Subject: Hand compass for our survey crews

Dear colleagues,

We equip estate and drainage surveyors, who work on foot and alone. They now carry one instrument for bearings and another for slopes, and one of the two is usually left behind. We would like a single hand-held prismatic sighting compass that also measures slopes. We expect to take 300 a year. It is a premium instrument, to be repaired rather than replaced, so its ordinary screws should be standard metric ones.

Bearings must be readable all round in whole degrees while the user looks at the target, which may lie up to 20 degrees above him or 10 degrees below. He should not have to wait long for the compass to stop swinging. Slopes must be readable to 90 degrees up and down in whole degrees, both by sighting a target and by standing the instrument on a surface. On rough timber it needs a base at least 80 mm long. Both scales should come to rest within half a degree of the true value.

Our leather pouch measures 115 x 90 x 30 mm inside, and the closed instrument has to fit it. Without the pouch it should weigh no more than 350 g.

It will be carried all day over rough ground, and the bearing must not wear on the way. Our people forget to work separate locks, so please don't rely on one. Expect dust and showers, but no immersion. Most of the work is in southern England, where the earth's field is about 19 microtesla horizontally and 45 vertically.

The maker will be a small instrument workshop, good at turning, milling and fitting by hand. It cannot pay for press tools or moulds at this number.

Kind regards,
Survey Equipment Purchasing

The designer's answer:

**What the work asks**

The instrument has three states. For a bearing it is held level, and a magnetic card must turn freely. For a slope it stands on edge, and a weighted dial must hang plumb. In the pouch nothing may rest on the compass point. The half degree sets the friction limits, and the pouch sets the layout.

**Two dials in one round case**

Dials side by side would share the pouch's 115 mm with about 31 mm of sights and 9 mm of walls. Each could be only 37 mm across, with degrees 0.32 mm apart. I stack them instead in a case 70 mm across and 20 mm deep. Both dials are then 60 mm, with degrees 0.52 mm apart at the rim and 0.49 mm where the divisions end.

The upper dial hides the card. A smaller upper dial would have to stay inside 25 mm radius to clear the card's scale, but the prism looks down on radii from about 26.5 to 32.7 mm. So the slope dial keeps its full size and loses an 80 degree sector.

The foot's window and the prism lie a quarter turn apart. Reading 90 degrees either way at both takes 270 degrees of scale, and the gap fits in the remaining quarter. The price is that the user must clamp the dial with its gap under the prism before taking a bearing.

Divisions alone would not tell one bearing from another, so both scales have engraved figures every 10 degrees. The prism shows about 6.2 mm of scale, and its figures stand 29 x 0.175 = 5.1 mm apart, so one is always in view. They are 0.9 mm high, which the prism enlarges about 12 times. It also reverses them, so they are cut in mirror writing. To keep them narrow, the card counts in tens: 12 stands for 120 degrees. The slope dial has a second set for the foot's window, plain and 1.6 mm high, inside its divisions.

**Focusing on two depths**

The scales lie 8.4 mm apart, because the weight, clamp and bridge need the space between them. With a 20 mm focal length, that difference is 8.4/20² = 0.021 per mm, or 21 dioptres, far beyond what an eye can adjust. A fixed sight therefore loses. The prism sight rides on a dovetail slide with 10 mm of travel, held by a leaf spring.

The rear slit stands about 80 mm behind the front wire. The vane's opening reaches 49.9 mm above its hinge, so the line of sight covers about 25 degrees up and 12 down.

**A card that settles**

A liquid-filled card would damp itself, but the transport lock would then have to work through a seal. I choose a dry card of 0.5 mm aluminium on four spokes, with a steel needle below it. A sapphire vee rests on a hardened steel point. Card and needle lie below the point, so the card levels itself.

The needle should reach about 0.08 A m². In 45 microtesla it dips with 0.08 x 45 = 3.6 µN m, or 0.37 g mm, which a small brass dowel at the south end balances.

Either of two plungers bends a bronze spring against the card's rim to stop the swing. A screwed-on button then meets its stop and keeps the finger's force off the pivot.

**A lock that nobody has to remember**

A separate locking catch would be forgotten. Here the folding vane does the job: it pushes a bar down 1.19 mm, and the bar tips a lever that lifts the card 0.7 mm against the bridge. The last 0.4 mm springs the lever and clamps the card.

The bar pushes back with an estimated 11 N, 3.2 mm from the hinge, which makes 35 N mm. The vane's spring pin should give about 60 N mm of friction, so the vane stays shut. The vee is 0.87 mm deep and cannot leave the point in 0.7 mm of lift.

**A slope dial that hangs plumb**

The brass weight is 6.6 g, centred 19 mm out. With the effect of the gap, the dial hangs with about 135 g mm. Some 11 g turns on an oiled 0.58 mm axle: 11 x 0.29 x 0.15 = 0.48 g mm of friction, or 0.2 degrees.

A 10 degree wedge under the hub clamps the dial when the knob is pushed in. Both faces of the wedge rub, so it holds if friction exceeds tan 5° = 0.09, which dry brass gives. The thrust passes through the centre screw and top plate into the cover. The glass has a hole round the nut and carries none of it.

**Standing on a surface**

The foot has two rails with about 49 mm of flat length. A fixed 80 mm foot would fit the pouch, but it would stick out past the round case at both ends. An arm between the rails folds out instead, and makes the base about 97 mm. Its heel meets a dowel very near the hinge, so small errors grow at the toe. Each heel is milled 0.3 mm full and stoned to its own foot.

**Materials and making at 300 a year**

Case, cover and fittings are brass, which does not disturb the needle. The magnetic steels other than the needle, the point and the axle, stand on the card's axis, where they do not pull it to one side.

- Round pieces are turned. The case's spigot and bore are finished in one chucking.
- Foot, bracket, guide, slide, vane and sight plate are milled from bar, with rounded inside corners and hinge holes drilled in line.
- Dials, bridge, lever, springs and other flat pieces are laser-cut, then bent or milled where needed. Top plate and bridge keep stock on their edges, so that both axle bearings can be milled true to the cover.
- Glass, prism, jewel, axle, pins, rivets, wave washers, the M3 nut and the slotted metric screws are bought.

**Order of assembly**

Plungers, brake spring and rivets go in from inside the case, then the lever on its post, the point, the balanced card, the lift bar and the buttons. The top plate is soldered into the cover. Centre screw, foam ring, glass, slope dial and bridge follow, and the cover closes the case with two screws. Vane, rear sight and foot go on last. The foot is turned in its slots until the dial reads zero on a level plate.

**Check against the brief**

- Pouch, 115 x 90 x 30 mm: met as drawn. Closed, with the knob in, it measures about 101 x 81 x 24.5 mm.
- Mass, 350 g: met by calculation, at about 300 g.
- Bearings in whole degrees all round: met as drawn, with a division for each degree and a figure for every ten.
- Targets 20 degrees up: met as drawn, with 25. Targets 10 degrees down: missed at a single glance. The top of the slit gives 12 degrees, but next to the prism's eye hole it gives only about 4, so the user must lower his eye to read the card. The prism must stand 80 x (tan 10° - tan 4°) = 8.5 mm higher, with a longer focal length; slide and vane have to be worked out to suit. The vane must grow too, or the view upward shrinks from 25 to about 20 degrees. A sight plate longer by 8.5 mm folds to 5 mm below the case, so the fit in the pouch must be checked again, at 24.5 + 5 = 29.5 mm.
- Slopes to 90 degrees both ways, at window and prism: met as drawn, with a division for each degree and a set of figures for each place.
- Half a degree, bearing: to be tested. I estimate 0.34 degrees in 19 microtesla.
- Half a degree, slope: to be tested. The axle gives 0.2 degrees. With the arm out, a toe 0.3 mm off over 97 mm adds 0.18. A dry axle could roughly double its share and miss the target, so it must be kept oiled.
- Base of 80 mm: met, with 97 mm.
- Short wait for the card: the brake is provided; its settling time is to be tested.
- No wear in carriage, no separate lock: met for the compass card by the vane, provided it is folded. Clamping force is to be tested. Missed for the slope dial, whose axle is spared only if the user pushes the knob in. A spring must push it in whenever it is let go. Its place and force have to be worked out, and its grip on the dial is to be tested. The user then has to hold the knob out while the dial settles, and on a surface also press the case down, as the pull could lift its 300 g.
- Dust and showers: missed as drawn. The glass is shellacked at its rim and backed by foam. Water could still creep from the windows under its cork pad to the hole round the nut, so a foam ring, shellacked to top plate and glass, closes that way; its tightness is to be tested. But knob and plungers pass through unsealed holes, and the lever through an open slot 5.1 mm high and 2 mm wide. The bare seam between case and cover also leads into the notches for the bridge. All these openings need soft seals, whose shape has to be worked out and whose tightness and drag are to be tested. The lever also needs a light return spring to overcome its seal: its ring, 2 g at 20 mm, less the bar, 0.7 g at 15 mm, leaves only about 30 g mm to bring it clear of the card.
- Standard screws: met, except the M3 centre screw, which is made in the shop.
- Repair: provided for. Two screws open the case, glass and jewel are set in shellac, which can be loosened, and the point can be pressed out.
- Premium cost: not costed.

Two trade-offs remain. Changing scales means refocusing by 8.4 mm. Arm and foot are a matched pair and must be replaced together.

The foot's zero stays open. The foot holds it only by its two screws, so a hard knock could cost the half degree and calls for a new setting. Once set, the foot must be pinned to the case; the pin's place has to be worked out.

The model that follows cannot be released for making until the misses above are put right and the foot's pin is added.

design.py (build123d, millimetres) builds the pieces and their assembly, and ends with product, the parts list, where each made piece names the folder of its shop programs. Its other words: bodies: what moves as one, the first standing still; joins: how the copies of a body hold; joints: a tree, each at 0 in the pose drawn; after: joints that move first; holds_by: the pair that keeps a setting, or hand, or load; lifted: off the floor for this move; flexible: thin and springy; stops: copies that meet at the end of a range; followers: pushed along until they touch; order: each copy with the way it comes from, and how far; show: about six seconds of the product at work; limbs: a latch, tab or flap that bends as part of its piece; yearly: how many are made in a year; spec: the ratings, loads, sizes and flows of such a product. Part 1 of 2:

FILE: design.py
"""Prismatic compass with clinometer. The sight line runs along y, the vane at -y, the foot at -x."""
from math import cos, radians, sin, sqrt, tan

from build123d import *

# Case and cover
CASE_R, HEIGHT, SEAM = 35, 20, 12
RIM_CHAMFER, LIP_R, HEEL_R, SEAM_BREAK = 1.2, 32.5, 0.8, 0.2
FLOOR, CHAMBER_R, SKIRT_R, LEAD_IN = 1.5, 32, 33.6, 0.3
SPIGOT_R = SKIRT_R - 0.03
MOUTH_R, CHAMBER_TOP = 30.8, 10.5  # the spigot overhangs the chamber, to give the cover screws their thread
COVER_SCREWS, WALL_SCREW_Z, SUNK = (231, 51), 14.3, 0.1
BRIDGE_SUNK = 0.3  # one of these heads lies under the foot
NOTCHES, NOTCH_W, NOTCH_Z = ((0, 20), (180, 5)), 5, 9.3  # middle and half angle: room for the bridge
DIMPLE_AT, DIMPLE_Z, DIMPLE_D, DIMPLE_DEEP = 338, 5.2, 1.6, 1
M16_CLEAR, M16_HEAD, M2_CLEAR, M2_HEAD, M25_CLEAR, M25_HEAD = 1.8, 3, 2.2, 3.8, 2.7, 4.7
WAVE_T = 0.5  # wave washers are drawn as flat rings of their fitted height

# Top plate, glass and centre screw
PLATE_R, PLATE_T, PLATE_EDGE, BEVEL, CORNER_R = LIP_R - 0.02, 1.2, 0.4, 0.8, 0.5
WINDOW_R, WINDOW_HALF, WINDOW_APEX = (17.8, 27.2), 25, 1.9
VIEW_R, VIEW_HALF, VIEW_APEX = 15.3, 16, -12
PAD_T, PAD_R, PAD_RING_R, PAD_BACK, PAD_HOLE = 0.5, 33.4, 31.4, 0.3, 24  # open in the middle, where the top plate gives
GLASS_T, GLASS_R, GLASS_HOLE = 1.5, 33.1, 7.5  # its hole clears the centre nut
WASHER_T, WASHER_FITTED = 1, 0.7  # the ring that seats the glass on the spigot, free and squeezed
SEAL_BORE, SEAL_D = 8, 12  # the foam ring round the nut, 0.7 thick when free, drawn squeezed to the height of the pad
PLATE_Z = HEIGHT - PLATE_T
GLASS_Z = PLATE_Z - PAD_T - GLASS_T
SPIGOT_TOP = GLASS_Z - WASHER_FITTED
NUT_AF, NUT_H = 5.5, 2.4  # ISO 4032 M3
STUD_D, STUD_H, STUD_EDGE, STUD_SLOT, STUD_SLOT_DEEP = 5.2, 1.3, 0.7, 0.6, 0.7
STUD_L, STUD_PLAIN, STUD_HOLE, STUD_SHANK = 3.8, 1, 3, 2.98
BEARING_D, BEARING_MOUTH, BEARING_DEEP = 0.65, 1.1, 2.6

# Clinometer
DIAL_R, DIAL_T, DIAL_GAP, DIAL_HUB_R = 30, 0.5, 80, 12
GAP_AT, WEIGHT_AT = 135, 4.3  # from the dial's plumb line; the weight is set over to balance the gap
TICK_W, TICK_DEEP, TICK_END = 0.15, 0.3, 28.3
FIGURE_R, FIGURE_H = 29, 0.8  # under the prism, outside the ticks
FOOT_FIGURE_R, FOOT_FIGURE_H = 22.05, 1.4  # in the foot's window, between the ticks and the weight's screws
STROKES = {"a": (0, 0.5), "b": (0.25, 0.25), "c": (0.25, -0.25), "d": (0, -0.5), "e": (-0.25, -0.25), "f": (-0.25, 0.25), "g": (0, 0)}
DIGITS = ("abcdef", "bc", "abdeg", "abcdg", "bcfg", "acdfg", "acdefg", "abc", "abcdefg", "abcdfg")  # the strokes of 0 to 9
SLOPE_TICKS, CARD_TICKS = (25.5, 24.5, 23), (27.5, 26.5, 25)  # where the 1, 5 and 10 degree ticks begin
SLOPE_DEGREES, CARD_DEGREES = range(-180, 91), range(360)  # level reads 0 at the foot and -90 at the prism
SEAT_D, SEAT_HOLE, STAKE_D, STAKE_H = 4, 4.1, 4.8, 0.4  # both dials are staked on
HUB_R, HUB_BOSS, HUB_BORE, COLLAR_D, END_PLAY = 3.5, 0.8, 0.6, 2, 0.3
AXLE_D, AXLE_L, AXLE_Z = 0.58, 8, 10.3  # hard, polished and oiled, so that the dial settles within 0.2 degrees
DIAL_Z = HEIGHT - STUD_L - HUB_BOSS - DIAL_T
WEIGHT_R, WEIGHT_HALF, WEIGHT_T, WEIGHT_SCREWS = (17, 28), 60, 1.5, (19.5, 30)
WEIGHT_SLOT = 1.2  # on the bench, the weight is shifted in slots until the zero tick hangs plumb
KNOB_D, KNOB_T, KNOB_END, NECK_D, KNOB_HOLE = 7, 2, 41.2, 4.8, 5
NECK_START, KNOB_SLOT, KNOB_TRAVEL = 30.5, (1.3, 3), 3
KNOB_RESERVE = 1  # it can go in so much further, where the hub has more end play
WEDGE_T, WEDGE_W, WEDGE_TIP, WEDGE_ANGLE, WEDGE_BITE, WEDGE_FORK = 2, 4.4, 0.8, 10, 0.95, 2.4
WEDGE_SCREW, WEDGE_STEP, WEDGE_SHANK = 11.2, 13.2, 1.2  # the shank is thin, to pass under the weight
BRIDGE_T, BRIDGE_W, BRIDGE_BEND, BRIDGE_TABS, BRIDGE_WEB = 1.5, 5, 1.5, (180, 15, -15), 25
WEDGE_Z = SEAM - WEDGE_SHANK / 2
BRIDGE_Z = WEDGE_Z - BRIDGE_T
TAB_R, TAB_BENT = SKIRT_R - 0.02, SKIRT_R + 0.15  # as milled and as bent

# Compass card, lift and brake
CARD_Z, NEEDLE_T, NEEDLE_L, NEEDLE_W, NEEDLE_END = 6.5, 0.8, 54, 8, 3
CARD_OPENING, CARD_SPOKE = (6, 22), 3
DIP_R, DIP_HOLE, DIP_D, DIP_L = 23.5, 2, 1.98, 1.5  # 0.37 g mm at the south end, for 0.08 A m2 in 45 microtesla
PIVOT_TIP, PIVOT_SEAT, PIVOT_HOLE, PIVOT_D, PIVOT_CONE = 8.2, 2.53, 2.5, 1.2, 0.6
POINT, VEE = (PIVOT_D, 45, 0.05), (1.6, 80, 0.15)  # diameter, angle and end radius; the vee is deeper than the card can lift
JEWEL_D, JEWEL_T, CAP_BORE, CAP_D, CAP_FLANGE = 2, 1.4, 2.05, 3.4, 5.4
FULCRUM_Y, FULCRUM_Z, LEVER_T, LEVER_W, LEVER_RING, LEVER_SWING = -20, 3.3, 1.5, 3, (2.2, 14), 3
POST_D, POST_TOP, POST_SHANK, POST_HOLE, POST_SLOT, LEVER_PIN = 6, 4.3, 3.04, 3, (LEVER_W + 0.2, 2.3), 0.8
LEVER_HOLE, TAIL_W, TAIL_TAPER, TAIL_SLOT, TAIL_SLOT_Z, TAIL_SLOT_DEEP = LEVER_PIN + 0.1, 1.5, 9, (5.1, 2), 3.45, 5
BAR_W, BAR_T, BAR_Y, BAR_SPARE, GROOVE_W = 4.8, 1, -35.1, 0.3, 5
GROOVE_Y = BAR_Y - BAR_T - 0.1
LEVER_TOP = FULCRUM_Z + LEVER_T / 2
CARD_LIFT, OVERTRAVEL = 0.7, 0.4
BAR_STROKE = (FULCRUM_Y - BAR_Y) * tan(radians(LEVER_SWING)) + OVERTRAVEL
CAP_Z = LEVER_TOP + (CAP_D / 2 - FULCRUM_Y) * tan(radians(LEVER_SWING)) - CARD_LIFT
CAP_TOP = BRIDGE_Z - CARD_LIFT
PLUNGER_D, PLUNGER_Z, FRONT_PLUNGER_END = 2.8, 8.5, 41.8
PLUNGERS = (270, 124)
PLUNGER_STEM, PLUNGER_HOLE, PLUNGER_HEAD, PLUNGER_THREAD = 1.6, 1.7, 2.8, 2.4
BUTTON_HOLE, BUTTON_EDGE, BUTTON_GRIP, BUTTON_TAP, BUTTON_DRILL = 3, 0.4, 2, 2.8, 3.5
PLUNGER_TRAVEL, PLUNGER_STOP = 0.85, 0.95  # the spring meets the card; then the button takes the finger's force off the pivot
BRAKE_R, BRAKE_T, BRAKE_W, BRAKE_Z, BRAKE_HALF = 31.2, 0.5, 4.5, 7, 77
BRAKE_OPEN = 20  # degrees that it springs open when free
RIVET_D, RIVET_HEAD, RIVET_APART, RIVET_SEAT, RIVET_SUNK = 1, (1.75, 0.6), 3, 2, 0.9
RIVET_GRIP = CASE_R - RIVET_SUNK - CHAMBER_R + BRAKE_T
FRONT_BUTTON, SIDE_BUTTON = CASE_R + BAR_T + PLUNGER_STOP, CASE_R + PLUNGER_STOP
BUTTON_L = FRONT_PLUNGER_END - FRONT_BUTTON
BRAKE_AT = sum(PLUNGERS) / 2
BRAKE_PLACE = Rot(0, 0, BRAKE_AT) * Pos(CHAMBER_R - BRAKE_R, 0, BRAKE_Z)
PLUNGER_SEAT = sqrt(CHAMBER_R**2 - (PLUNGER_HEAD / 2) ** 2)
PLUNGER_FACE = BRAKE_R + (CHAMBER_R - BRAKE_R) * cos(radians(PLUNGERS[0] - BRAKE_AT))

# Hinges: a leaf with one knuckle between the two of its fork. A 2 mm spring pin (ISO 8752) gives about 60 N mm of friction.
# The fork grips more of the pin than the leaf does, so the pin stays still in it.
KNUCKLE_R, KNUCKLE_W, LEAF_GAP, PIN_HOLE = 2, 6, 2.05, 2
PIN_PRESS, PIN_WALL, PIN_SLIT = 0.02, 0.4, 0.2  # the pin is drawn closed, and so far into its holes
FORK_W, FORK_DEEP, FORK_BACK, FORK_CORNER = KNUCKLE_W + 0.1, KNUCKLE_R + 0.1, 2.6, 0.8

# Front sight
FRONT_W, VANE_T, VANE_PIN_Y, VANE_PIN_Z = 14, 2, -38.3, 18.5
VANE_SHOULDER, VANE_POINT, VANE_TIP_R = 49, 58.5, 1.6
OPENING_W, OPENING_Z, ARCH_R, OPENING_CORNER = 7.6, (6.3, 47), 2.9, 0.55
WIRE_D, WIRE_Z, WIRE_HOLE, WIRE_MOUTH, WIRE_BEND = 0.5, (4, 51.3), 0.6, 1.2, 0.75
FITTING_Z, BRACKET_Y, BRACKET_SCREW_X, BRACKET_SUNK, BRACKET_BAND = 0.5, -38.5, 4.2, 0.35, 1.4
VANE_FACE = -LEAF_GAP - VANE_T
BRACKET_FRONT = VANE_PIN_Y + VANE_FACE
BRACKET_SLOPE_Z = VANE_PIN_Z - BRACKET_BAND - (BRACKET_Y - BRACKET_FRONT)
VANE_FOLD = 90.6  # its point then lies on the top plate
BAR_L = VANE_PIN_Z + LEAF_GAP + BAR_STROKE - LEVER_TOP - 0.03

# Prism sight
REAR_W, SIGHT_PIN_Y, SIGHT_PIN_Z, SIGHT_T, HEAD_H = 16, 41.4, 22.5, 2.7, 3.5
SIGHT_L, EYE_Z, EYE_D, EYE_CUP, SLIT_W, FLUTE_W, FLUTE_DEEP = 19, 5, 4, 5.5, 0.6, 3.6, 1.8
SIGHT_BACK = -LEAF_GAP - SIGHT_T
GUIDE_Y, GUIDE_TOP, GUIDE_SCREW_X = 39.9, SIGHT_PIN_Z - HEAD_H, 5.2
DOVETAIL_W, DOVETAIL_MOUTH, DOVETAIL_ANGLE, DOVETAIL_Y = 6.6, 3.7, 60, SIGHT_PIN_Y + SIGHT_BACK - 0.1
STEM_W, STEM_T, STEM_L, STEM_LAND = 6.2, 2.7, 18.5, 0.2
PRISM_FOCUS, FOCUS_TRAVEL, ON_CARD, ON_DIAL = 20, 10, 0.7, 9.1  # the slide's heights at which the two scales are sharp
STOP_D, STOP_L, STOP_WAIST, STOP_SHANK, STOP_HOLE, STOP_Z, STOP_SLOT = 4.6, 3.5, 3, 2.02, 2, 3.2, 4.8
STEM_FACE = SIGHT_PIN_Y + SIGHT_BACK + STEM_T
LEAF_L, LEAF_W, LEAF_T, LEAF_Z, RECESS, RECESS_DEEP = 12, 2.3, 0.3, 11.5, (13.9, 2.6), 0.7
LEAF_FREE, LEAF_PRESS = 6, 0.1  # free, it is bowed so many degrees more; it is drawn so far into the slide
LEAF_BOW = RECESS_DEEP + 0.1 + LEAF_PRESS - LEAF_T
LEAF_R = LEAF_L**2 / 8 / LEAF_BOW + LEAF_BOW / 2
HOLDER_W, SPACER_T, VIEW_D = 15, 0.5, 6.2
PRISM_LEG, PRISM_H, PRISM_W, HOLDER_LEG, HOLDER_LAND = 11, 7, 8, 12.4, 0.6
HOLDER_SCREW_X, HOLDER_SLIT = 5.8, 1.2
EYE_H, HOLDER_END = EYE_Z - SPACER_T, HOLDER_LEG - HOLDER_LAND  # from the prism's square edge, the origin of prism, holder and spacer
LOOP_Y, LOOP_Z, LOOP_L, LOOP_W, LOOP_T, LOOP_EYE, LOOP_BEND, LOOP_HANG = 36.8, 4, 11.7, 2.6, 1.5, 5, 1.5, 11
LOOP_X = REAR_W / 2 + WAVE_T

# Foot and its fold-out arm
FOOT_X, FOOT_H, RAIL_T, SADDLE_R, SADDLE_HALF = -39.8, 16, 3.5, 37.4, 35
FOOT_TOE, FOOT_WAIST = (-36, 26.3), (-33.4, 21.6)
FOOT_SCREWS, FOOT_SCREW_Z = (156, 204), FITTING_Z + FOOT_H / 2
FOOT_SLOT, FOOT_SLOT_Y = (6.4, 2.7), 14.7  # the foot shifts 2 degrees each way, until the dial reads level
ARM_PIN, ARM_EYE_R, ARM_H = (-37.5, -23.2), 2.2, FOOT_H - 2 * RAIL_T - 0.1
ARM_L, ARM_TOE, ARM_HEEL, ARM_RELIEF, ARM_SWING = 49, 4, 0.3, (2.2, 3.5), 180
ARM_FIT = 0.3  # the heel is milled so much full, then dressed to its own foot until the toe lies in the plane of the rails
ARM_STOP_D, ARM_STOP_L, ARM_STOP_HOLE = 2, 14, 1.99  # reamed under size, so that every m6 dowel is tight
ARM_STOP = (ARM_PIN[0] + ARM_EYE_R - ARM_HEEL, ARM_PIN[1] + ARM_EYE_R + ARM_STOP_D / 2)

UP = (Align.CENTER, Align.CENTER, Align.MIN)
DOWN = (Align.CENTER, Align.CENTER, Align.MAX)
FROM_X = (Align.MIN, Align.CENTER)


def polar(r, angle):
    return r * cos(radians(angle)), r * sin(radians(angle))


def on_wall(angle, z, r=CASE_R):
    """A place on the case's wall, its z axis pointing outward."""
    return Rot(0, 0, angle) * Pos(r, 0, z) * Rot(0, 90, 0)


def facing(x, y, z):
    """A place on the front or rear fitting, its z axis pointing outward along y."""
    return Pos(x, y, z) * Rot(-90 if y > 0 else 90, 0, 0)


def mirrored(points):
    return points + [(x, -y) for x, y in reversed(points) if y]


def turned(points):
    """The half section (r, z) of a round piece."""
    with BuildSketch(Plane.XZ) as section:
        Polygon(*points, align=None)
    return section.sketch


def sector(r0, r1, half, apex=0, corner=CORNER_R):
    """Part of a ring about +x, between two lines that meet at x = apex."""
    with BuildSketch() as s:
        Circle(r1)
        Circle(r0, mode=Mode.SUBTRACT)
        x, y = polar(4 * r1, half)
        Polygon((apex, 0), (apex + x, -y), (apex + x, y), align=None, mode=Mode.INTERSECT)
        fillet(s.vertices().filter_by(lambda v: abs(v.Y) > 1), corner)
    return s.sketch


def windows(view_end):
    """The slope window at the foot, and the opening under the prism."""
    return [Rot(0, 0, 180) * sector(*WINDOW_R, WINDOW_HALF, WINDOW_APEX), Rot(0, 0, 90) * sector(VIEW_R, view_end, VIEW_HALF, VIEW_APEX)]


def tick_start(degree, starts):
    return starts[(degree % 5 == 0) + (degree % 10 == 0)]


def ticks(degrees, starts):
    with BuildSketch(Plane.XY.offset(DIAL_T)) as scale:
        for start in starts:
            with Locations(*[Rot(0, 0, a) * Pos(start, 0) for a in degrees if tick_start(a, starts) == start]):
                Rectangle(TICK_END - start, TICK_W, align=FROM_X)
    return scale.sketch


def figures(numbers, r, size, turn, side):
    """Straight-stroked figures from pairs of angle and number; side is -1 for the prism, which reverses them."""
    flat, upright = [], []
    for angle, number in numbers:
        text = str(number)
        for i, digit in enumerate(text):
            for stroke in DIGITS[int(digit)]:
                x, y = STROKES[stroke]
                along = side * size * (x + 0.85 * (i - (len(text) - 1) / 2))
                place = Rot(0, 0, angle) * Pos(r, 0) * Rot(0, 0, turn) * Pos(along, size * y)
                (upright if x else flat).append(place)
    with BuildSketch(Plane.XY.offset(DIAL_T)) as marks:
        with Locations(*flat):
            Rectangle(0.28 * size, 0.14 * size)
        with Locations(*upright):
            Rectangle(0.14 * size, 0.28 * size)
    return marks.sketch


def make_case():
    with BuildPart() as case:
        Cylinder(CASE_R, SEAM, align=UP)
        fillet(case.edges().sort_by(Axis.Z)[0], HEEL_R)
        chamfer(case.edges().sort_by(Axis.Z)[-1], SEAM_BREAK)
        Cylinder(SPIGOT_R, SPIGOT_TOP, align=UP)
        chamfer(case.edges().sort_by(Axis.Z)[-1], LEAD_IN)
        with Locations((0, 0, FLOOR)):
            Cylinder(MOUTH_R, HEIGHT, align=UP, mode=Mode.SUBTRACT)
            Cylinder(CHAMBER_R, CHAMBER_TOP - FLOOR, align=UP, mode=Mode.SUBTRACT)
        for z, r, more in notch_paths():
            with BuildSketch(Plane.XY.offset(z)):
                for at, half in NOTCHES:
                    SlotArc(Edge.make_circle(r, start_angle=-half - more, end_angle=half + more).rotate(Axis.Z, at), NOTCH_W)
            extrude(amount=HEIGHT, mode=Mode.SUBTRACT)
        Hole(PIVOT_HOLE / 2, 2 * FLOOR)
        with Locations((0, FULCRUM_Y)):
            Hole(POST_HOLE / 2, 2 * FLOOR)
        with BuildSketch(Plane.XZ.offset(CASE_R)):  # passes the lift lever's tail, and aims the lever
            with Locations((0, TAIL_SLOT_Z)):
                SlotOverall(*TAIL_SLOT, rotation=90)
        extrude(amount=-TAIL_SLOT_DEEP, mode=Mode.SUBTRACT)
        for place, d, depth in (
            (on_wall(0, SEAM), KNOB_HOLE, 3),
            (on_wall(DIMPLE_AT, DIMPLE_Z), DIMPLE_D, DIMPLE_DEEP),
            *[(on_wall(a, PLUNGER_Z), PLUNGER_HOLE, 4) for a in PLUNGERS],
            *[(on_wall(a, WALL_SCREW_Z), 2, 5) for a in COVER_SCREWS],
            *[(p, 2.5, 4) for p in fitting_holes()],
            *[(p, d, depth) for p in rivet_holes() for d, depth in ((RIVET_D + 0.1, 4), (RIVET_SEAT, RIVET_SUNK))],
        ):
            with Locations(place):
                Hole(d / 2, depth)
    return case.part


def notch_paths():
    """Floor, middle radius and added half angle of the two levels of each notch."""
    return (SEAM, (MOUTH_R + SKIRT_R) / 2, 1), (NOTCH_Z, SKIRT_R + 0.1 - NOTCH_W / 2, 0)


def fitting_holes():
    """The M2.5 holes of foot, front bracket and rear guide."""
    pairs = [facing(s * x, y, PLUNGER_Z) for x, y in ((BRACKET_SCREW_X, -CASE_R), (GUIDE_SCREW_X, CASE_R)) for s in (-1, 1)]
    return pairs + [on_wall(a, FOOT_SCREW_Z) for a in FOOT_SCREWS]


def rivet_holes(r=CASE_R):
    return [on_wall(BRAKE_AT + s * RIVET_APART, BRAKE_Z, r) for s in (-1, 1)]


def cover_holes(angles, sunk):
    return [on_wall(a, WALL_SCREW_Z, CASE_R - sunk) for a in angles]


def make_cover():
    with BuildPart() as cover:
        with Locations((0, 0, SEAM)):
            Cylinder(CASE_R, HEIGHT - SEAM, align=UP)
            chamfer(cover.edges().sort_by(Axis.Z)[-1], RIM_CHAMFER)
            chamfer(cover.edges().sort_by(Axis.Z)[0], SEAM_BREAK)
            Hole(SKIRT_R, PLATE_Z - SEAM)
            Hole(LIP_R, HEIGHT)
            chamfer(cover.faces().sort_by(Axis.Z)[0].inner_wires()[0].edges(), LEAD_IN)
        with Locations(on_wall(0, SEAM)):
            Hole(KNOB_HOLE / 2, 3)
        with Locations(*cover_holes(COVER_SCREWS, SUNK)):
            CounterSinkHole(M2_CLEAR / 2, M2_HEAD / 2, 2, 90)
        with Locations(*cover_holes(BRIDGE_TABS, BRIDGE_SUNK)):
            CounterSinkHole(M16_CLEAR / 2, M16_HEAD / 2, 2, 90)
    return cover.part


def plate_plan(r):
    with BuildSketch() as plan:
        Circle(r)
        add(windows(CASE_R + 2), mode=Mode.SUBTRACT)
    return plan.sketch


def make_top_plate():
    """Soldered in the cover's lip. It centres the upper bearing, and leads the wedge's thrust past the glass."""
    with BuildPart() as disc:
        Cylinder(PLATE_R, PLATE_T, align=UP)
        chamfer(disc.edges().sort_by(Axis.Z)[-1], PLATE_EDGE)
    with BuildPart() as plate:
        extrude(plate_plan(CASE_R + 5), PLATE_T, (0, 0, 1))
        chamfer([e for w in plate.faces().sort_by(Axis.Z)[-1].inner_wires() for e in w.edges()], BEVEL)
        add(disc.part, mode=Mode.INTERSECT)
        Hole(STUD_HOLE / 2)
    return plate.part


def make_pad():
    with BuildPart() as pad:
        with BuildSketch():
            Circle(PAD_R)
            for window in windows(PAD_RING_R - PAD_BACK):
                add(offset(window, PAD_BACK, mode=Mode.PRIVATE), mode=Mode.SUBTRACT)
            Circle(PAD_HOLE / 2, mode=Mode.SUBTRACT)
        extrude(amount=PAD_T)
    return pad.part


def make_glass():
    with BuildPart() as glass:
        Cylinder(GLASS_R, GLASS_T, align=UP)
        Hole(GLASS_HOLE / 2)
        with Locations((-sum(WINDOW_R) / 2, 0)):  # etched index line
            Box(WINDOW_R[1] - WINDOW_R[0], TICK_W, 0.1, align=UP, mode=Mode.SUBTRACT)
    return glass.part

def make_ring(bore, outside, thickness):
    with BuildPart() as ring:
        Cylinder(outside / 2, thickness, align=UP)
        Hole(bore / 2)
    return ring.part


def make_glass_washer():
    return make_ring(2 * PAD_RING_R, 2 * GLASS_R, WASHER_T)


def make_seal_ring():
    """Keeps water from the windows out of the hole in the glass."""
    return make_ring(SEAL_BORE, SEAL_D, PAD_T)


def make_centre_nut():
    with BuildPart() as nut:
        with BuildSketch():
            RegularPolygon(NUT_AF / 2, 6, major_radius=False)
        extrude(amount=NUT_H)
        Hole(3 / 2)
    return nut.part


def make_centre_screw():
    """M3, its plain shank a close fit in the top plate; its tip is the upper bearing of the slope dial."""
    with BuildPart() as screw:
        Cylinder(STUD_D / 2, STUD_H, align=UP)
        fillet(screw.edges().sort_by(Axis.Z)[-1], STUD_EDGE)
        with Locations((0, 0, -STUD_L)):
            Cylinder(STUD_SHANK / 2, STUD_L, align=UP)
            chamfer(screw.edges().sort_by(Axis.Z)[0], 0.3)
        with Locations(Pos(0, 0, -STUD_L) * Rot(180, 0, 0)):
            CounterSinkHole(BEARING_D / 2, BEARING_MOUTH / 2, BEARING_DEEP, 90)
        with Locations((0, 0, STUD_H)):
            Box(STUD_SLOT, 2 * STUD_D, STUD_SLOT_DEEP, align=DOWN, mode=Mode.SUBTRACT)
    return screw.part


def make_slope_dial():
    """Its plumb line is +x. The gap lets the prism see the card; in the quarter between knob and vane, it leaves both windows their whole scale."""
    with BuildPart() as dial:
        with BuildSketch():
            Circle(DIAL_R)
            add(Rot(0, 0, GAP_AT) * sector(DIAL_HUB_R, CASE_R, DIAL_GAP / 2), mode=Mode.SUBTRACT)
            Circle(SEAT_HOLE / 2, mode=Mode.SUBTRACT)
            with Locations(*[Rot(0, 0, WEIGHT_AT + s * WEIGHT_SCREWS[1]) * Pos(WEIGHT_SCREWS[0], 0) for s in (-1, 1)]):
                SlotCenterToCenter(WEIGHT_SLOT, M16_CLEAR, rotation=90, mode=Mode.SUBTRACT)
        extrude(amount=DIAL_T)
        extrude(ticks(SLOPE_DEGREES, SLOPE_TICKS), -TICK_DEEP, mode=Mode.SUBTRACT)
        at_prism, at_foot = [(a, abs(a + 90)) for a in range(-180, 1, 10)], [(a, abs(a)) for a in range(-90, 91, 10)]
        extrude(figures(at_prism, FIGURE_R, FIGURE_H, 180, -1), -TICK_DEEP, mode=Mode.SUBTRACT)  # upright when the case stands on edge
        extrude(figures(at_foot, FOOT_FIGURE_R, FOOT_FIGURE_H, 90, 1), -TICK_DEEP, mode=Mode.SUBTRACT)
    return dial.part


def weight_screws():
    return [polar(WEIGHT_SCREWS[0], s * WEIGHT_SCREWS[1]) for s in (-1, 1)]


def make_weight():
    with BuildPart() as weight:
        extrude(sector(*WEIGHT_R, WEIGHT_HALF, corner=2), WEIGHT_T, (0, 0, 1))
        with Locations(*weight_screws()):
            Hole(1.6 / 2)
    return weight.part


def staked(core, set_over):
    """Diameter and height of a staking collar round a boss, as set or as turned."""
    return (STAKE_D, STAKE_H) if set_over else (SEAT_D, STAKE_H * (STAKE_D**2 - core**2) / (SEAT_D**2 - core**2))

def hub_steps(set_over=True):
    """Diameter and top of each step; z = 0 is the seat of the dial."""
    collar, rim = WEDGE_Z + END_PLAY - DIAL_Z, WEDGE_Z + WEDGE_BITE - DIAL_Z
    d, h = staked(COLLAR_D, set_over)
    return [(0, collar), (COLLAR_D, rim), (2 * HUB_R, 0), (SEAT_D, DIAL_T), (d, DIAL_T + h), (COLLAR_D, DIAL_T + HUB_BOSS)]


def stepped(steps):
    with BuildPart() as piece:
        for (_, z0), (d, z1) in zip(steps, steps[1:]):
            with Locations((0, 0, z0)):
                Cylinder(d / 2, z1 - z0, align=UP)
    return piece.part


def make_hub(set_over=True):
    with BuildPart() as hub:
        add(stepped(hub_steps(set_over)))
        Hole(HUB_BORE / 2)
    return hub.part


def bridge_plan(reach):
    with BuildSketch() as plan:
        for angle in BRIDGE_TABS:
            with Locations(Rot(0, 0, angle)):
                Rectangle(reach, BRIDGE_W, align=FROM_X)
        Polygon((0, 0), polar(BRIDGE_WEB, BRIDGE_TABS[2]), polar(BRIDGE_WEB, BRIDGE_TABS[1]), align=None)
        Circle(HUB_R + 1)
        with Locations((WEDGE_SCREW + (KNOB_TRAVEL - KNOB_RESERVE) / 2, 0)):  # guides the wedge, and stops it at both ends
            SlotOverall(KNOB_TRAVEL + KNOB_RESERVE + 2, M2_CLEAR, mode=Mode.SUBTRACT)
    return plan.sketch


def make_bridge():
    """Three tabs are bent up, milled true to the bearing, and screwed into the cover."""
    outer = BRIDGE_BEND + BRIDGE_T
    with BuildPart() as bridge:
        extrude(bridge_plan(TAB_BENT - outer), BRIDGE_T, (0, 0, 1))
        for angle in BRIDGE_TABS:
            with BuildSketch(Plane.XZ.rotated((0, 0, angle))):
                with Locations((TAB_BENT - outer, outer)):
                    Circle(outer)
                    Circle(BRIDGE_BEND, mode=Mode.SUBTRACT)
                    Rectangle(outer, outer, align=(Align.MIN, Align.MAX), mode=Mode.INTERSECT)
                with Locations((TAB_BENT, outer)):
                    Rectangle(BRIDGE_T, SPIGOT_TOP - BRIDGE_Z - outer, align=(Align.MAX, Align.MIN))
            extrude(amount=BRIDGE_W / 2, both=True)
            with Locations(on_wall(angle, WALL_SCREW_Z - BRIDGE_Z, TAB_R)):
                Hole(1.6 / 2, 2)
        Cylinder(TAB_R, HEIGHT, align=UP, mode=Mode.INTERSECT)
        with Locations((0, 0, BRIDGE_T)):
            CounterSinkHole(BEARING_D / 2, BEARING_MOUTH / 2, BRIDGE_T, 90)
    return bridge.part


def make_wedge():
    """Lifts the hub against the centre screw; so shallow that it stays where it is pushed."""
    slope, end = tan(radians(WEDGE_ANGLE)), NECK_START + KNOB_SLOT[1]
    with BuildPart() as wedge:
        with BuildSketch(Plane.XZ):
            Polygon((WEDGE_TIP, 0), (end, 0), (end, WEDGE_SHANK), (WEDGE_STEP, WEDGE_SHANK), (WEDGE_STEP, WEDGE_T),
                    (HUB_R + (WEDGE_T - WEDGE_BITE) / slope, WEDGE_T), (WEDGE_TIP, WEDGE_BITE - (HUB_R - WEDGE_TIP) * slope), align=None)
        extrude(amount=WEDGE_W / 2, both=True)
        with BuildSketch():  # the tip straddles the hub's collar
            SlotCenterToCenter(2 * KNOB_RESERVE, WEDGE_FORK)
        extrude(amount=WEDGE_T, mode=Mode.SUBTRACT)
        with Locations((WEDGE_SCREW, 0)):
            Hole(2 / 2)
    return wedge.part


def make_knob():
    length = KNOB_END - NECK_START
    with BuildPart() as knob:
        with Locations((0, 0, length)):
            Cylinder(KNOB_D / 2, KNOB_T, align=DOWN)
        fillet(knob.edges().sort_by(Axis.Z)[-1], KNOB_T / 2)
        Cylinder(NECK_D / 2, length - KNOB_T, align=UP)
        Box(KNOB_SLOT[0], KNOB_D, KNOB_SLOT[1], align=UP, mode=Mode.SUBTRACT)
    return knob.part


def make_card():
    """A ring on four spokes, to be light on the pivot; its zero is at +x."""
    apex = CARD_SPOKE / sqrt(2)
    with BuildPart() as card:
        with BuildSketch():
            Circle(DIAL_R)
            with PolarLocations(0, 4, 45):
                add(sector(*CARD_OPENING, 45, apex, corner=1.5), mode=Mode.SUBTRACT)
            add(card_holes(), mode=Mode.SUBTRACT)
        extrude(amount=DIAL_T)
        extrude(ticks(CARD_DEGREES, CARD_TICKS), -TICK_DEEP, mode=Mode.SUBTRACT)
        tens = [(-10 * n, n) for n in range(36)]  # clockwise from the south end, which the user sees when he faces north
        extrude(figures(tens, FIGURE_R, FIGURE_H, -90, -1), -TICK_DEEP, mode=Mode.SUBTRACT)
    return card.part


def card_holes():
    with BuildSketch() as holes:
        Circle(SEAT_HOLE / 2)
        with Locations((DIP_R, 0)):
            Circle(DIP_HOLE / 2)
    return holes.sketch


def make_dip_weight():
    """Dowels the needle to the card's zero, and holds the card level against the dip; its top is filed to trim."""
    return stepped([(0, 0), (DIP_D, DIP_L)])


def make_needle():
    """Magnetised along its length, south at +x."""
    half = [(NEEDLE_L / 2, NEEDLE_END / 2), (NEEDLE_L / 4, NEEDLE_W / 2), (-NEEDLE_L / 4, NEEDLE_W / 2), (-NEEDLE_L / 2, NEEDLE_END / 2)]
    with BuildPart() as needle:
        with BuildSketch():
            Polygon(*mirrored(half), align=None)
            add(card_holes(), mode=Mode.SUBTRACT)
        extrude(amount=NEEDLE_T)
    return needle.part


def cap_steps(set_over=True):
    """Diameter and top of each step; z = 0 is the underside of the card."""
    d, h = staked(CAP_D, set_over)
    return [(0, CAP_Z - CARD_Z), (CAP_D, -NEEDLE_T - 0.6), (CAP_FLANGE, -NEEDLE_T), (SEAT_D, DIAL_T), (d, DIAL_T + h), (CAP_D, CAP_TOP - CARD_Z)]


def make_jewel_cap(set_over=True):
    with BuildPart() as cap:
        add(stepped(cap_steps(set_over)))
        with Locations((0, 0, PIVOT_TIP - cone_length(*VEE) + JEWEL_T - CARD_Z)):
            Cylinder(CAP_BORE / 2, HEIGHT, align=DOWN, mode=Mode.SUBTRACT)
    return cap.part


def cone_length(d, angle, radius):
    return d / 2 / tan(radians(angle / 2)) - radius / sin(radians(angle / 2)) + radius


def round_cone(d, angle, radius):
    """Stands on z = 0, with its tip rounded."""
    with BuildPart() as cone:
        with BuildSketch(Plane.XZ) as section:
            Polygon((-d / 2, 0), (d / 2, 0), (0, d / 2 / tan(radians(angle / 2))), align=None)
            fillet(section.vertices().sort_by(Axis.Y)[-1], radius)
            split(bisect_by=Plane.YZ)
        revolve(axis=Axis.Z)
    return cone.part


def make_jewel():
    with BuildPart() as jewel:
        Cylinder(JEWEL_D / 2, JEWEL_T, align=UP)
        add(round_cone(*VEE), mode=Mode.SUBTRACT)
    return jewel.part


def pivot_profile():
    return [(PIVOT_SEAT / 2, 0), (PIVOT_SEAT / 2, FLOOR), (PIVOT_D / 2, FLOOR + PIVOT_CONE), (PIVOT_D / 2, PIVOT_TIP - cone_length(*POINT))]


def make_pivot():
    shoulder = pivot_profile()[-1][1]
    with BuildPart() as pivot:
        revolve(turned([(0, 0), *pivot_profile(), (0, shoulder)]), Axis.Z)
        with Locations((0, 0, shoulder)):
            add(round_cone(*POINT))
    return pivot.part


def make_lift_lever():
    """Origin on the fulcrum. The heavy ring lies round the pivot, the tail under the lift bar.
    It springs where the bar goes on after the card has met the bridge."""
    with BuildPart() as lever:
        with BuildSketch(Plane.XY.offset(-LEVER_T / 2)):
            half = [(LEVER_W / 2, -FULCRUM_Y), (LEVER_W / 2, -POST_D / 2), (TAIL_W / 2, -TAIL_TAPER), (TAIL_W / 2, BAR_Y - BAR_T + 0.1 - FULCRUM_Y)]
            Polygon(*[(-x, y) for x, y in half], *reversed(half), align=None)
            with Locations((0, -FULCRUM_Y)):
                Circle(LEVER_RING[1] / 2)
                Circle(LEVER_RING[0] / 2, mode=Mode.SUBTRACT)
        extrude(amount=LEVER_T)
        with Locations(Rot(0, 90, 0)):
            Hole(LEVER_HOLE / 2)
    return lever.part


def make_lever_post():
    with BuildPart() as post:
        add(stepped([(0, 0), (POST_SHANK, FLOOR), (POST_D, POST_TOP)]))
        with Locations((0, 0, POST_TOP)):
            Box(POST_SLOT[0], 2 * POST_D, POST_SLOT[1], align=DOWN, mode=Mode.SUBTRACT)
        with Locations(on_wall(0, FULCRUM_Z, 0)):
            Hole(LEVER_PIN / 2)
    return post.part


def make_lift_bar():
    """Drawn flat, from its lower end. The front plunger passes its slot and keeps it in."""
    with BuildPart() as bar:
        with BuildSketch():
            Rectangle(BAR_W, BAR_L, align=(Align.CENTER, Align.MIN))
            with Locations((0, PLUNGER_Z - LEVER_TOP + (BAR_STROKE + BAR_SPARE) / 2)):
                SlotOverall(PLUNGER_STEM + BAR_STROKE + BAR_SPARE + 0.1, PLUNGER_STEM + 0.2, rotation=90, mode=Mode.SUBTRACT)
        extrude(amount=BAR_T)
    return bar.part


def plunger_steps(button):
    """Diameter and top of each step; z = 0 is the face of the head, which lies inside the wall. The end is M1.6."""
    return [(0, 0), (PLUNGER_HEAD, PLUNGER_SEAT - PLUNGER_FACE), (PLUNGER_STEM, button + BUTTON_GRIP - PLUNGER_FACE)]


def make_plunger(button):
    with BuildPart() as plunger:
        add(stepped(plunger_steps(button)))
        chamfer(plunger.edges().sort_by(Axis.Z)[-1], 0.2)
    return plunger.part


def make_plunger_button():
    """Screwed on until a full press just holds the card, and locked there."""
    with BuildPart() as button:
        Cylinder(PLUNGER_D / 2, BUTTON_L, align=UP)
        fillet(button.edges().sort_by(Axis.Z)[-1], BUTTON_EDGE)
        Hole(PLUNGER_STEM / 2, BUTTON_TAP)
        Hole(1.25 / 2, BUTTON_DRILL)
    return button.part


def make_front_plunger():
    return make_plunger(FRONT_BUTTON)


def make_side_plunger():
    return make_plunger(SIDE_BUTTON)


def make_brake_spring():
    """Origin at the middle of its arc. It is riveted at +x, and its ends press the plungers out."""
    with BuildPart() as spring:
        with BuildSketch(Plane.XZ.rotated((0, 0, -BRAKE_HALF))):
            with Locations((BRAKE_R - BRAKE_T, 0)):
                Rectangle(BRAKE_T, BRAKE_W, align=FROM_X)
        revolve(axis=Axis.Z, revolution_arc=2 * BRAKE_HALF)
        with Locations(*[Pos(BRAKE_R - CHAMBER_R, 0) * on_wall(s * RIVET_APART, 0, CHAMBER_R) for s in (-1, 1)]):
            Hole((RIVET_D + 0.1) / 2, 1)
    return spring.part


def knuckle():
    """A leaf's knuckle about the x axis, with its web to the leaf at -y."""
    with BuildPart() as eye:
        with BuildSketch(Plane.YZ):
            Circle(KNUCKLE_R)
            Rectangle(LEAF_GAP, KNUCKLE_R, align=(Align.MAX, Align.MIN))
            Circle(PIN_HOLE / 2, mode=Mode.SUBTRACT)
        extrude(amount=KNUCKLE_W / 2, both=True)
    return eye.part


def fork_gap():
    """The room for a leaf's knuckle, and the hole for the pin."""
    with BuildPart() as gap:
        with BuildSketch(Plane.XY.offset(-FORK_DEEP)):
            with Locations((0, -FORK_BACK)):
                RectangleRounded(FORK_W, 10, FORK_CORNER, align=(Align.CENTER, Align.MIN))
        extrude(amount=3 * KNUCKLE_R)
        Cylinder(PIN_HOLE / 2, 2 * REAR_W, rotation=(0, 90, 0))
    return gap.part


def vane_plan(bottom=0):
    w = FRONT_W / 2
    with BuildSketch() as plan:
        Polygon((-w, bottom), (w, bottom), (w, VANE_SHOULDER), (0, VANE_POINT), (-w, VANE_SHOULDER), align=None)
        fillet(plan.vertices().sort_by(Axis.Y)[-1], VANE_TIP_R)
        with Locations((0, sum(OPENING_Z) / 2)):  # round corners
            RectangleRounded(OPENING_W, OPENING_Z[1] - OPENING_Z[0], OPENING_CORNER, mode=Mode.SUBTRACT)
        with Locations((0, OPENING_Z[1])):
            Circle(ARCH_R, mode=Mode.SUBTRACT)
    return plan.sketch


def make_vane():
    """Origin on the hinge pin."""
    with BuildPart() as vane:
        extrude(Plane.XZ.offset(LEAF_GAP) * vane_plan(), VANE_T, (0, -1, 0))
        add(knuckle())
        with Locations(*[facing(0, VANE_FACE, z) for z in WIRE_Z]):
            CounterSinkHole(WIRE_HOLE / 2, WIRE_MOUTH / 2, VANE_T, 90)
    return vane.part


def make_wire():
    """Lies on the vane's face; its ends are bent into the holes."""
    with BuildPart() as wire:
        with BuildLine(Plane.YZ) as path:
            FilletPolyline((VANE_T, WIRE_Z[0]), (-WIRE_D / 2, WIRE_Z[0]), (-WIRE_D / 2, WIRE_Z[1]), (VANE_T, WIRE_Z[1]), radius=WIRE_BEND)
        with BuildSketch(Plane((0, VANE_T, WIRE_Z[0]), z_dir=(0, -1, 0))):
            Circle(WIRE_D / 2)
        sweep(path=path.line)
    return wire.part


def make_front_bracket():
    with BuildPart() as bracket:
        with BuildSketch(Plane.YZ):
            Polygon((BRACKET_Y, FITTING_Z), (-CHAMBER_R, FITTING_Z), (-CHAMBER_R, VANE_PIN_Z), (BRACKET_FRONT, VANE_PIN_Z),
                    (BRACKET_FRONT, VANE_PIN_Z - BRACKET_BAND), (BRACKET_Y, BRACKET_SLOPE_Z), align=None)
            with Locations((VANE_PIN_Y, VANE_PIN_Z)):
                Circle(KNUCKLE_R)
        extrude(amount=FRONT_W / 2, both=True)
        Cylinder(CASE_R, HEIGHT, align=UP, mode=Mode.SUBTRACT)
        Box(GROOVE_W, -2 * GROOVE_Y, HEIGHT, align=UP, mode=Mode.SUBTRACT)
        add(Pos(0, VANE_PIN_Y, VANE_PIN_Z) * fork_gap(), mode=Mode.SUBTRACT)
        with Locations(facing(0, BRACKET_Y, PLUNGER_Z)):
            Hole(BUTTON_HOLE / 2, 5)
        with Locations(*bracket_screws()):
            CounterSinkHole(M25_CLEAR / 2, M25_HEAD / 2, 5, 90)
    return bracket.part


def bracket_screws():
    return [facing(s * BRACKET_SCREW_X, BRACKET_Y + BRACKET_SUNK, PLUNGER_Z) for s in (-1, 1)]


def guide_screws():
    return [facing(s * GUIDE_SCREW_X, GUIDE_Y, PLUNGER_Z) for s in (-1, 1)]


def loop_pivots(x):
    return [Pos(s * x, LOOP_Y, LOOP_Z) * Rot(0, s * 90, 0) for s in (-1, 1)]

def make_rear_guide():
    with BuildPart() as guide:
        with BuildSketch(Plane.XY.offset(FITTING_Z)):
            Rectangle(REAR_W, GUIDE_Y, align=(Align.CENTER, Align.MIN))
            Circle(CASE_R, mode=Mode.SUBTRACT)
            with Locations((0, DOVETAIL_Y)):
                Trapezoid(DOVETAIL_W, 4, DOVETAIL_ANGLE, align=(Align.CENTER, Align.MIN), mode=Mode.SUBTRACT)
                Rectangle(DOVETAIL_MOUTH, 4, align=(Align.CENTER, Align.MIN), mode=Mode.SUBTRACT)
        extrude(amount=GUIDE_TOP - FITTING_Z)
        with BuildSketch(Plane.XZ.offset(RECESS_DEEP - DOVETAIL_Y)):  # seat of the slide spring
            with Locations((0, LEAF_Z)):
                SlotOverall(*RECESS, rotation=90)
        extrude(amount=-RECESS_DEEP, mode=Mode.SUBTRACT)
        with BuildSketch(Plane.XZ.offset(0.1 - STEM_FACE)):  # its upper end stops the slide knob
            SlotOverall(2 * (STOP_Z + FOCUS_TRAVEL) + STOP_D, STOP_SLOT, rotation=90)
        extrude(amount=-2, mode=Mode.SUBTRACT)
        with Locations(*guide_screws()):
            CounterSinkHole(M25_CLEAR / 2, M25_HEAD / 2, 7, 90)
        with Locations(*loop_pivots(REAR_W / 2)):
            Hole(2 / 2, 2.7)
            Hole(1.6 / 2, 3.4)
    return guide.part


def stem_section():
    """The slide's dovetail, from its back face."""
    top = STEM_W / 2 - (STEM_T - STEM_LAND) / tan(radians(DOVETAIL_ANGLE))
    half = [(STEM_W / 2, SIGHT_BACK), (STEM_W / 2, SIGHT_BACK + STEM_LAND), (top, SIGHT_BACK + STEM_T)]
    return half + [(-x, y) for x, y in reversed(half)]


def make_slide():
    """Origin on the hinge pin. The square fronts of its knuckles stop the sight folded down."""
    with BuildPart() as slide:
        with BuildSketch(Plane.YZ):
            with Locations((SIGHT_BACK, 0)):
                Rectangle(KNUCKLE_R - SIGHT_BACK, HEAD_H, align=(Align.MIN, Align.MAX))
            Circle(KNUCKLE_R)
        extrude(amount=REAR_W / 2, both=True)
        add(fork_gap(), mode=Mode.SUBTRACT)
        with BuildSketch(Plane.XY.offset(-HEAD_H)):
            Polygon(*stem_section(), align=None)
        extrude(amount=-STEM_L)
        with Locations(facing(0, SIGHT_BACK, STOP_Z - SIGHT_PIN_Z)):
            Hole(STOP_HOLE / 2, STEM_T + 1)
    return slide.part


def make_slide_spring():
    """A bowed leaf along y, its ends on z = 0."""
    with BuildPart() as leaf:
        with BuildSketch(Plane.YZ):
            with Locations((0, LEAF_BOW - LEAF_R)):
                Circle(LEAF_R + LEAF_T)
                Circle(LEAF_R, mode=Mode.SUBTRACT)
                Polygon((0, 0), (LEAF_L, 2 * (LEAF_R - LEAF_BOW)), (-LEAF_L, 2 * (LEAF_R - LEAF_BOW)), align=None, mode=Mode.INTERSECT)
        extrude(amount=LEAF_W / 2, both=True)
    return leaf.part


def stop_steps():
    return [(0, 0.1 - STEM_T), (STOP_SHANK, 0), (STOP_D, 1.2), (STOP_WAIST, STOP_L - 1.2), (STOP_D, STOP_L)]


def make_slide_knob():
    return stepped(stop_steps())


def holder_screws(y, z):
    return [Pos(s * HOLDER_SCREW_X, y, z) * Rot(-90, 0, 0) for s in (-1, 1)]


def make_sight_plate():
    """Drawn upright, origin on the hinge pin."""
    with BuildPart() as sight:
        with BuildSketch(Plane.XZ.offset(LEAF_GAP)) as plate:
            Rectangle(REAR_W, SIGHT_L, align=(Align.CENTER, Align.MIN))
            with Locations((0, EYE_Z)):
                Circle(EYE_D / 2, mode=Mode.SUBTRACT)
                Rectangle(SLIT_W, SIGHT_L, align=(Align.CENTER, Align.MIN), mode=Mode.SUBTRACT)
        extrude(amount=SIGHT_T)
        with BuildSketch(Plane.XZ.offset(LEAF_GAP)):
            with Locations((0, EYE_Z)):
                Circle(EYE_CUP / 2)
                Rectangle(FLUTE_W, SIGHT_L, align=(Align.CENTER, Align.MIN))
        extrude(amount=FLUTE_DEEP, mode=Mode.SUBTRACT)
        add(knuckle())
        with Locations(*holder_screws(-LEAF_GAP, EYE_Z)):
            CounterSinkHole(M16_CLEAR / 2, M16_HEAD / 2, SIGHT_T, 90)
    return sight.part


def make_prism():
    """Its magnifying faces are drawn flat"""
    with BuildPart() as prism:
        with BuildSketch(Plane.YZ):
            Polygon((-0.4, 0), (0, 0.4), (0, PRISM_H), (PRISM_H - PRISM_LEG, PRISM_H), (0.4 - PRISM_LEG, 0.4), (0.4 - PRISM_LEG, 0), align=None)
        extrude(amount=PRISM_W / 2, both=True)
    return prism.part

def holder_outline():
    return [(-0.4, 0), (0, 0.4), (0, HOLDER_END), (-HOLDER_LAND, HOLDER_END), (-HOLDER_END, HOLDER_LAND), (-HOLDER_END, 0)]


def make_prism_holder():
    with BuildPart() as holder:
        with BuildSketch(Plane.YZ):
            Polygon(*holder_outline(), align=None)
        extrude(amount=HOLDER_W / 2, both=True)
        with BuildSketch(Plane.YZ):
            Polygon((0, 0), (0, PRISM_LEG + 0.05), (-PRISM_LEG - 0.05, 0), align=None)
        extrude(amount=PRISM_W / 2 + 0.1, both=True, mode=Mode.SUBTRACT)
        with Locations((0, 0, PRISM_H)):  # the slit goes on over the prism
            Box(HOLDER_SLIT, 2 * HOLDER_LEG, HOLDER_LEG, align=UP, mode=Mode.SUBTRACT)
        with Locations(*holder_screws(0, EYE_H)):
            Hole(1.6 / 2, 2.5)
            Hole(1.25 / 2, 3.3)
    return holder.part


def spacer_openings():
    with BuildSketch() as openings:
        with Locations((0, EYE_H)):
            Circle(EYE_D / 2)
            Rectangle(HOLDER_SLIT, HOLDER_LEG, align=(Align.CENTER, Align.MIN))
            with GridLocations(2 * HOLDER_SCREW_X, 0, 2, 1):
                Circle(M16_CLEAR / 2)
    return openings.sketch


def make_prism_spacer():
    """An angle that closes the holder below and toward the eye."""
    with BuildPart() as spacer:
        with BuildSketch(Plane.YZ):
            with BuildLine():
                FilletPolyline((-HOLDER_END, -SPACER_T / 2), (SPACER_T / 2, -SPACER_T / 2), (SPACER_T / 2, HOLDER_END), radius=1.5 * SPACER_T)
            trace(line_width=SPACER_T)
        extrude(amount=HOLDER_W / 2, both=True)
        with Locations((0, EYE_H - PRISM_LEG, 0)):
            Hole(VIEW_D / 2, 1)
        extrude(Plane.XZ * spacer_openings(), SPACER_T, (0, 1, 0), mode=Mode.SUBTRACT)
    return spacer.part


def make_loop():
    """Swings up over the folded sight. Origin between its eyes."""
    x, y = LOOP_X + LOOP_T / 2, LOOP_L + LOOP_T / 2
    with BuildPart() as loop:
        with BuildSketch():
            with BuildLine():
                FilletPolyline((-x, 0), (-x, y), (x, y), (x, 0), radius=LOOP_BEND + LOOP_T / 2)
            trace(line_width=LOOP_T)
        extrude(amount=LOOP_W / 2, both=True)
        with GridLocations(2 * x, 0, 2, 1):
            Cylinder(LOOP_EYE / 2, LOOP_T, rotation=(0, 90, 0))
        with Locations(Rot(0, 90, 0)):
            Hole(M2_CLEAR / 2)
    return loop.part


def foot_plan():
    corner = polar(SADDLE_R, 180 - SADDLE_HALF)
    with BuildSketch() as plan:
        Polygon(*mirrored([(0, 0), corner, FOOT_WAIST, FOOT_TOE, (FOOT_X, FOOT_TOE[1])]), align=None)
        for x, radius in ((FOOT_X, 1.8), (FOOT_TOE[0], 2.5), (FOOT_WAIST[0], 3.2)):
            fillet(plan.vertices().filter_by_position(Axis.X, x - 0.01, x + 0.01), radius)
        Circle(CASE_R, mode=Mode.SUBTRACT)
    return plan.sketch


def make_foot():
    """Two rails on a saddle; their faces lie parallel to the sight line."""
    with BuildPart() as foot:
        extrude(foot_plan(), FOOT_H, (0, 0, 1))
        with Locations((0, 0, RAIL_T)):
            add(make_ring(2 * SADDLE_R, 4 * SADDLE_R, FOOT_H - 2 * RAIL_T), mode=Mode.SUBTRACT)
        with Locations(ARM_PIN):
            Hole(PIN_HOLE / 2)
        with Locations(ARM_STOP):
            Hole(ARM_STOP_HOLE / 2, ARM_STOP_L)
            Hole(1.8 / 2, ARM_STOP_L + 0.6)
        with BuildSketch(Plane.YZ):
            with Locations((-FOOT_SLOT_Y, FOOT_H / 2), (FOOT_SLOT_Y, FOOT_H / 2)):
                SlotOverall(*FOOT_SLOT)
        extrude(amount=FOOT_X, mode=Mode.SUBTRACT)
    return foot.part


def arm_plan(full=0):
    """A strip with a toe at its tip, and a square heel on its eye."""
    r, face, sole = ARM_EYE_R, -SADDLE_R - ARM_PIN[0], ARM_PIN[0] - FOOT_X
    with BuildSketch() as plan:
        Polygon((-r, -r - full), (0, -r - full), (face, 0), (face, ARM_L - ARM_TOE), (sole, ARM_L - ARM_TOE), (sole, ARM_L), (-r, ARM_L), align=None)
        Circle(r)
        fillet(plan.vertices().filter_by_position(Axis.X, face - 0.01, face + 0.01).filter_by(lambda v: v.Y > 0), 1.6)
        fillet(plan.vertices().sort_by_distance((-r, -r - full))[0], ARM_HEEL + full)
    return plan.sketch


def make_foot_arm():
    """Folds out to its stop, where its toe lies in the plane of the rails and doubles the foot's length. Origin on its pin."""
    with BuildPart() as arm:
        extrude(arm_plan(), ARM_H, (0, 0, 1))
        with Locations((0, 0, ARM_H)):
            CounterBoreHole(PIN_HOLE / 2, ARM_RELIEF[0] / 2, ARM_RELIEF[1])
    return arm.part


def make_screw(d, length, head, head_h=0):
    """Slotted: DIN 84 cheese head of height head_h, or else DIN 963 countersunk."""
    with BuildPart() as screw:
        Cylinder(d / 2, length, align=DOWN)
        if head_h:
            Cylinder(head / 2, head_h, align=UP)
        else:
            Cone(d / 2, head / 2, (head - d) / 2, align=DOWN)
        with Locations((0, 0, head_h)):
            Box(head, d / 4, d / 4, align=DOWN, mode=Mode.SUBTRACT)
    return screw.part


def make_pin(d, length):
    with BuildPart() as pin:
        Cylinder(d / 2, length, align=UP)
        chamfer(pin.edges().filter_by(GeomType.CIRCLE), d / 10)
    return pin.part


def make_spring_pin(length):
    with BuildPart() as pin:
        add(make_pin(PIN_HOLE + PIN_PRESS, length))
        Hole(PIN_HOLE / 2 - PIN_WALL)
        Box(PIN_HOLE, PIN_SLIT, length, align=(Align.MIN, Align.CENTER, Align.MIN), mode=Mode.SUBTRACT)
    return pin.part


def make_rivet():
    r, h = RIVET_HEAD[0] / 2, RIVET_HEAD[1]
    dome = (r**2 + h**2) / 2 / h
    with BuildPart() as rivet:
        with BuildSketch(Plane.XZ):
            with BuildLine():
                Polyline((r, 0), (RIVET_D / 2, 0), (RIVET_D / 2, -RIVET_GRIP), (r, -RIVET_GRIP))
                RadiusArc((r, -RIVET_GRIP), (0, -RIVET_GRIP - h), dome)
                Line((0, -RIVET_GRIP - h), (0, h))
                RadiusArc((0, h), (r, 0), dome)
            make_face()
        revolve(axis=Axis.Z)
    return rivet.part


if __name__ == "__main__":
    cover_screw, bridge_screw = make_screw(2, 4, M2_HEAD), make_screw(1.6, 3, M16_HEAD)
    bracket_screw, guide_screw = make_screw(2.5, 6, M25_HEAD), make_screw(2.5, 8, M25_HEAD)
    holder_screw, foot_screw = make_screw(1.6, 5, M16_HEAD), make_screw(2.5, 5, 4.5, 1.6)
    friction_screw, weight_screw = make_screw(2, 4, M2_HEAD, 1.3), make_screw(1.6, 2, M16_HEAD, 1)
    wave_washer, rivet, long_pin, button = make_ring(2.2, 5, WAVE_T), make_rivet(), make_spring_pin(16), make_plunger_button()
    vane_at, slide_at = Pos(0, VANE_PIN_Y, VANE_PIN_Z), Pos(0, SIGHT_PIN_Y, SIGHT_PIN_Z)
    sight_at = slide_at * Rot(180, 0, 0)
    prism_at = sight_at * Pos(0, SIGHT_BACK - SPACER_T, SPACER_T)
    dial_at = Pos(0, 0, DIAL_Z) * Rot(0, 0, 180 - GAP_AT)
    weight_at = dial_at * Rot(0, 0, WEIGHT_AT)
    under_bridge = Pos(WEDGE_SCREW, 0, BRIDGE_Z) * Rot(180, 0, 0)
    assembly = Compound(children=[
        Location() * make_case(),  # Case-1
        Location() * make_cover(),  # Cover-1
        *[p * Rot(0, 0, 20) * cover_screw for p in cover_holes(COVER_SCREWS, SUNK)],  # Cover screw
        *[p * bridge_screw for p in cover_holes(BRIDGE_TABS, BRIDGE_SUNK)],  # Bridge screw
        Pos(0, 0, PLATE_Z) * make_top_plate(),  # Top plate-1
        Pos(0, 0, PLATE_Z - PAD_T) * make_pad(),  # Pad-1
        Pos(0, 0, GLASS_Z) * make_glass(),  # Glass-1
        Pos(0, 0, GLASS_Z - WASHER_T) * make_glass_washer(),  # Glass washer-1
        Pos(0, 0, PLATE_Z - PAD_T) * make_seal_ring(),  # Seal ring-1
        Pos(0, 0, PLATE_Z - NUT_H) * make_centre_nut(),  # Centre nut-1
        Pos(0, 0, HEIGHT) * make_centre_screw(),  # Centre screw-1
        Pos(0, 0, DIAL_Z) * make_hub(),  # Hub-1
        Pos(0, 0, AXLE_Z) * make_pin(AXLE_D, AXLE_L),  # Axle-1
        dial_at * make_slope_dial(),  # Slope dial-1
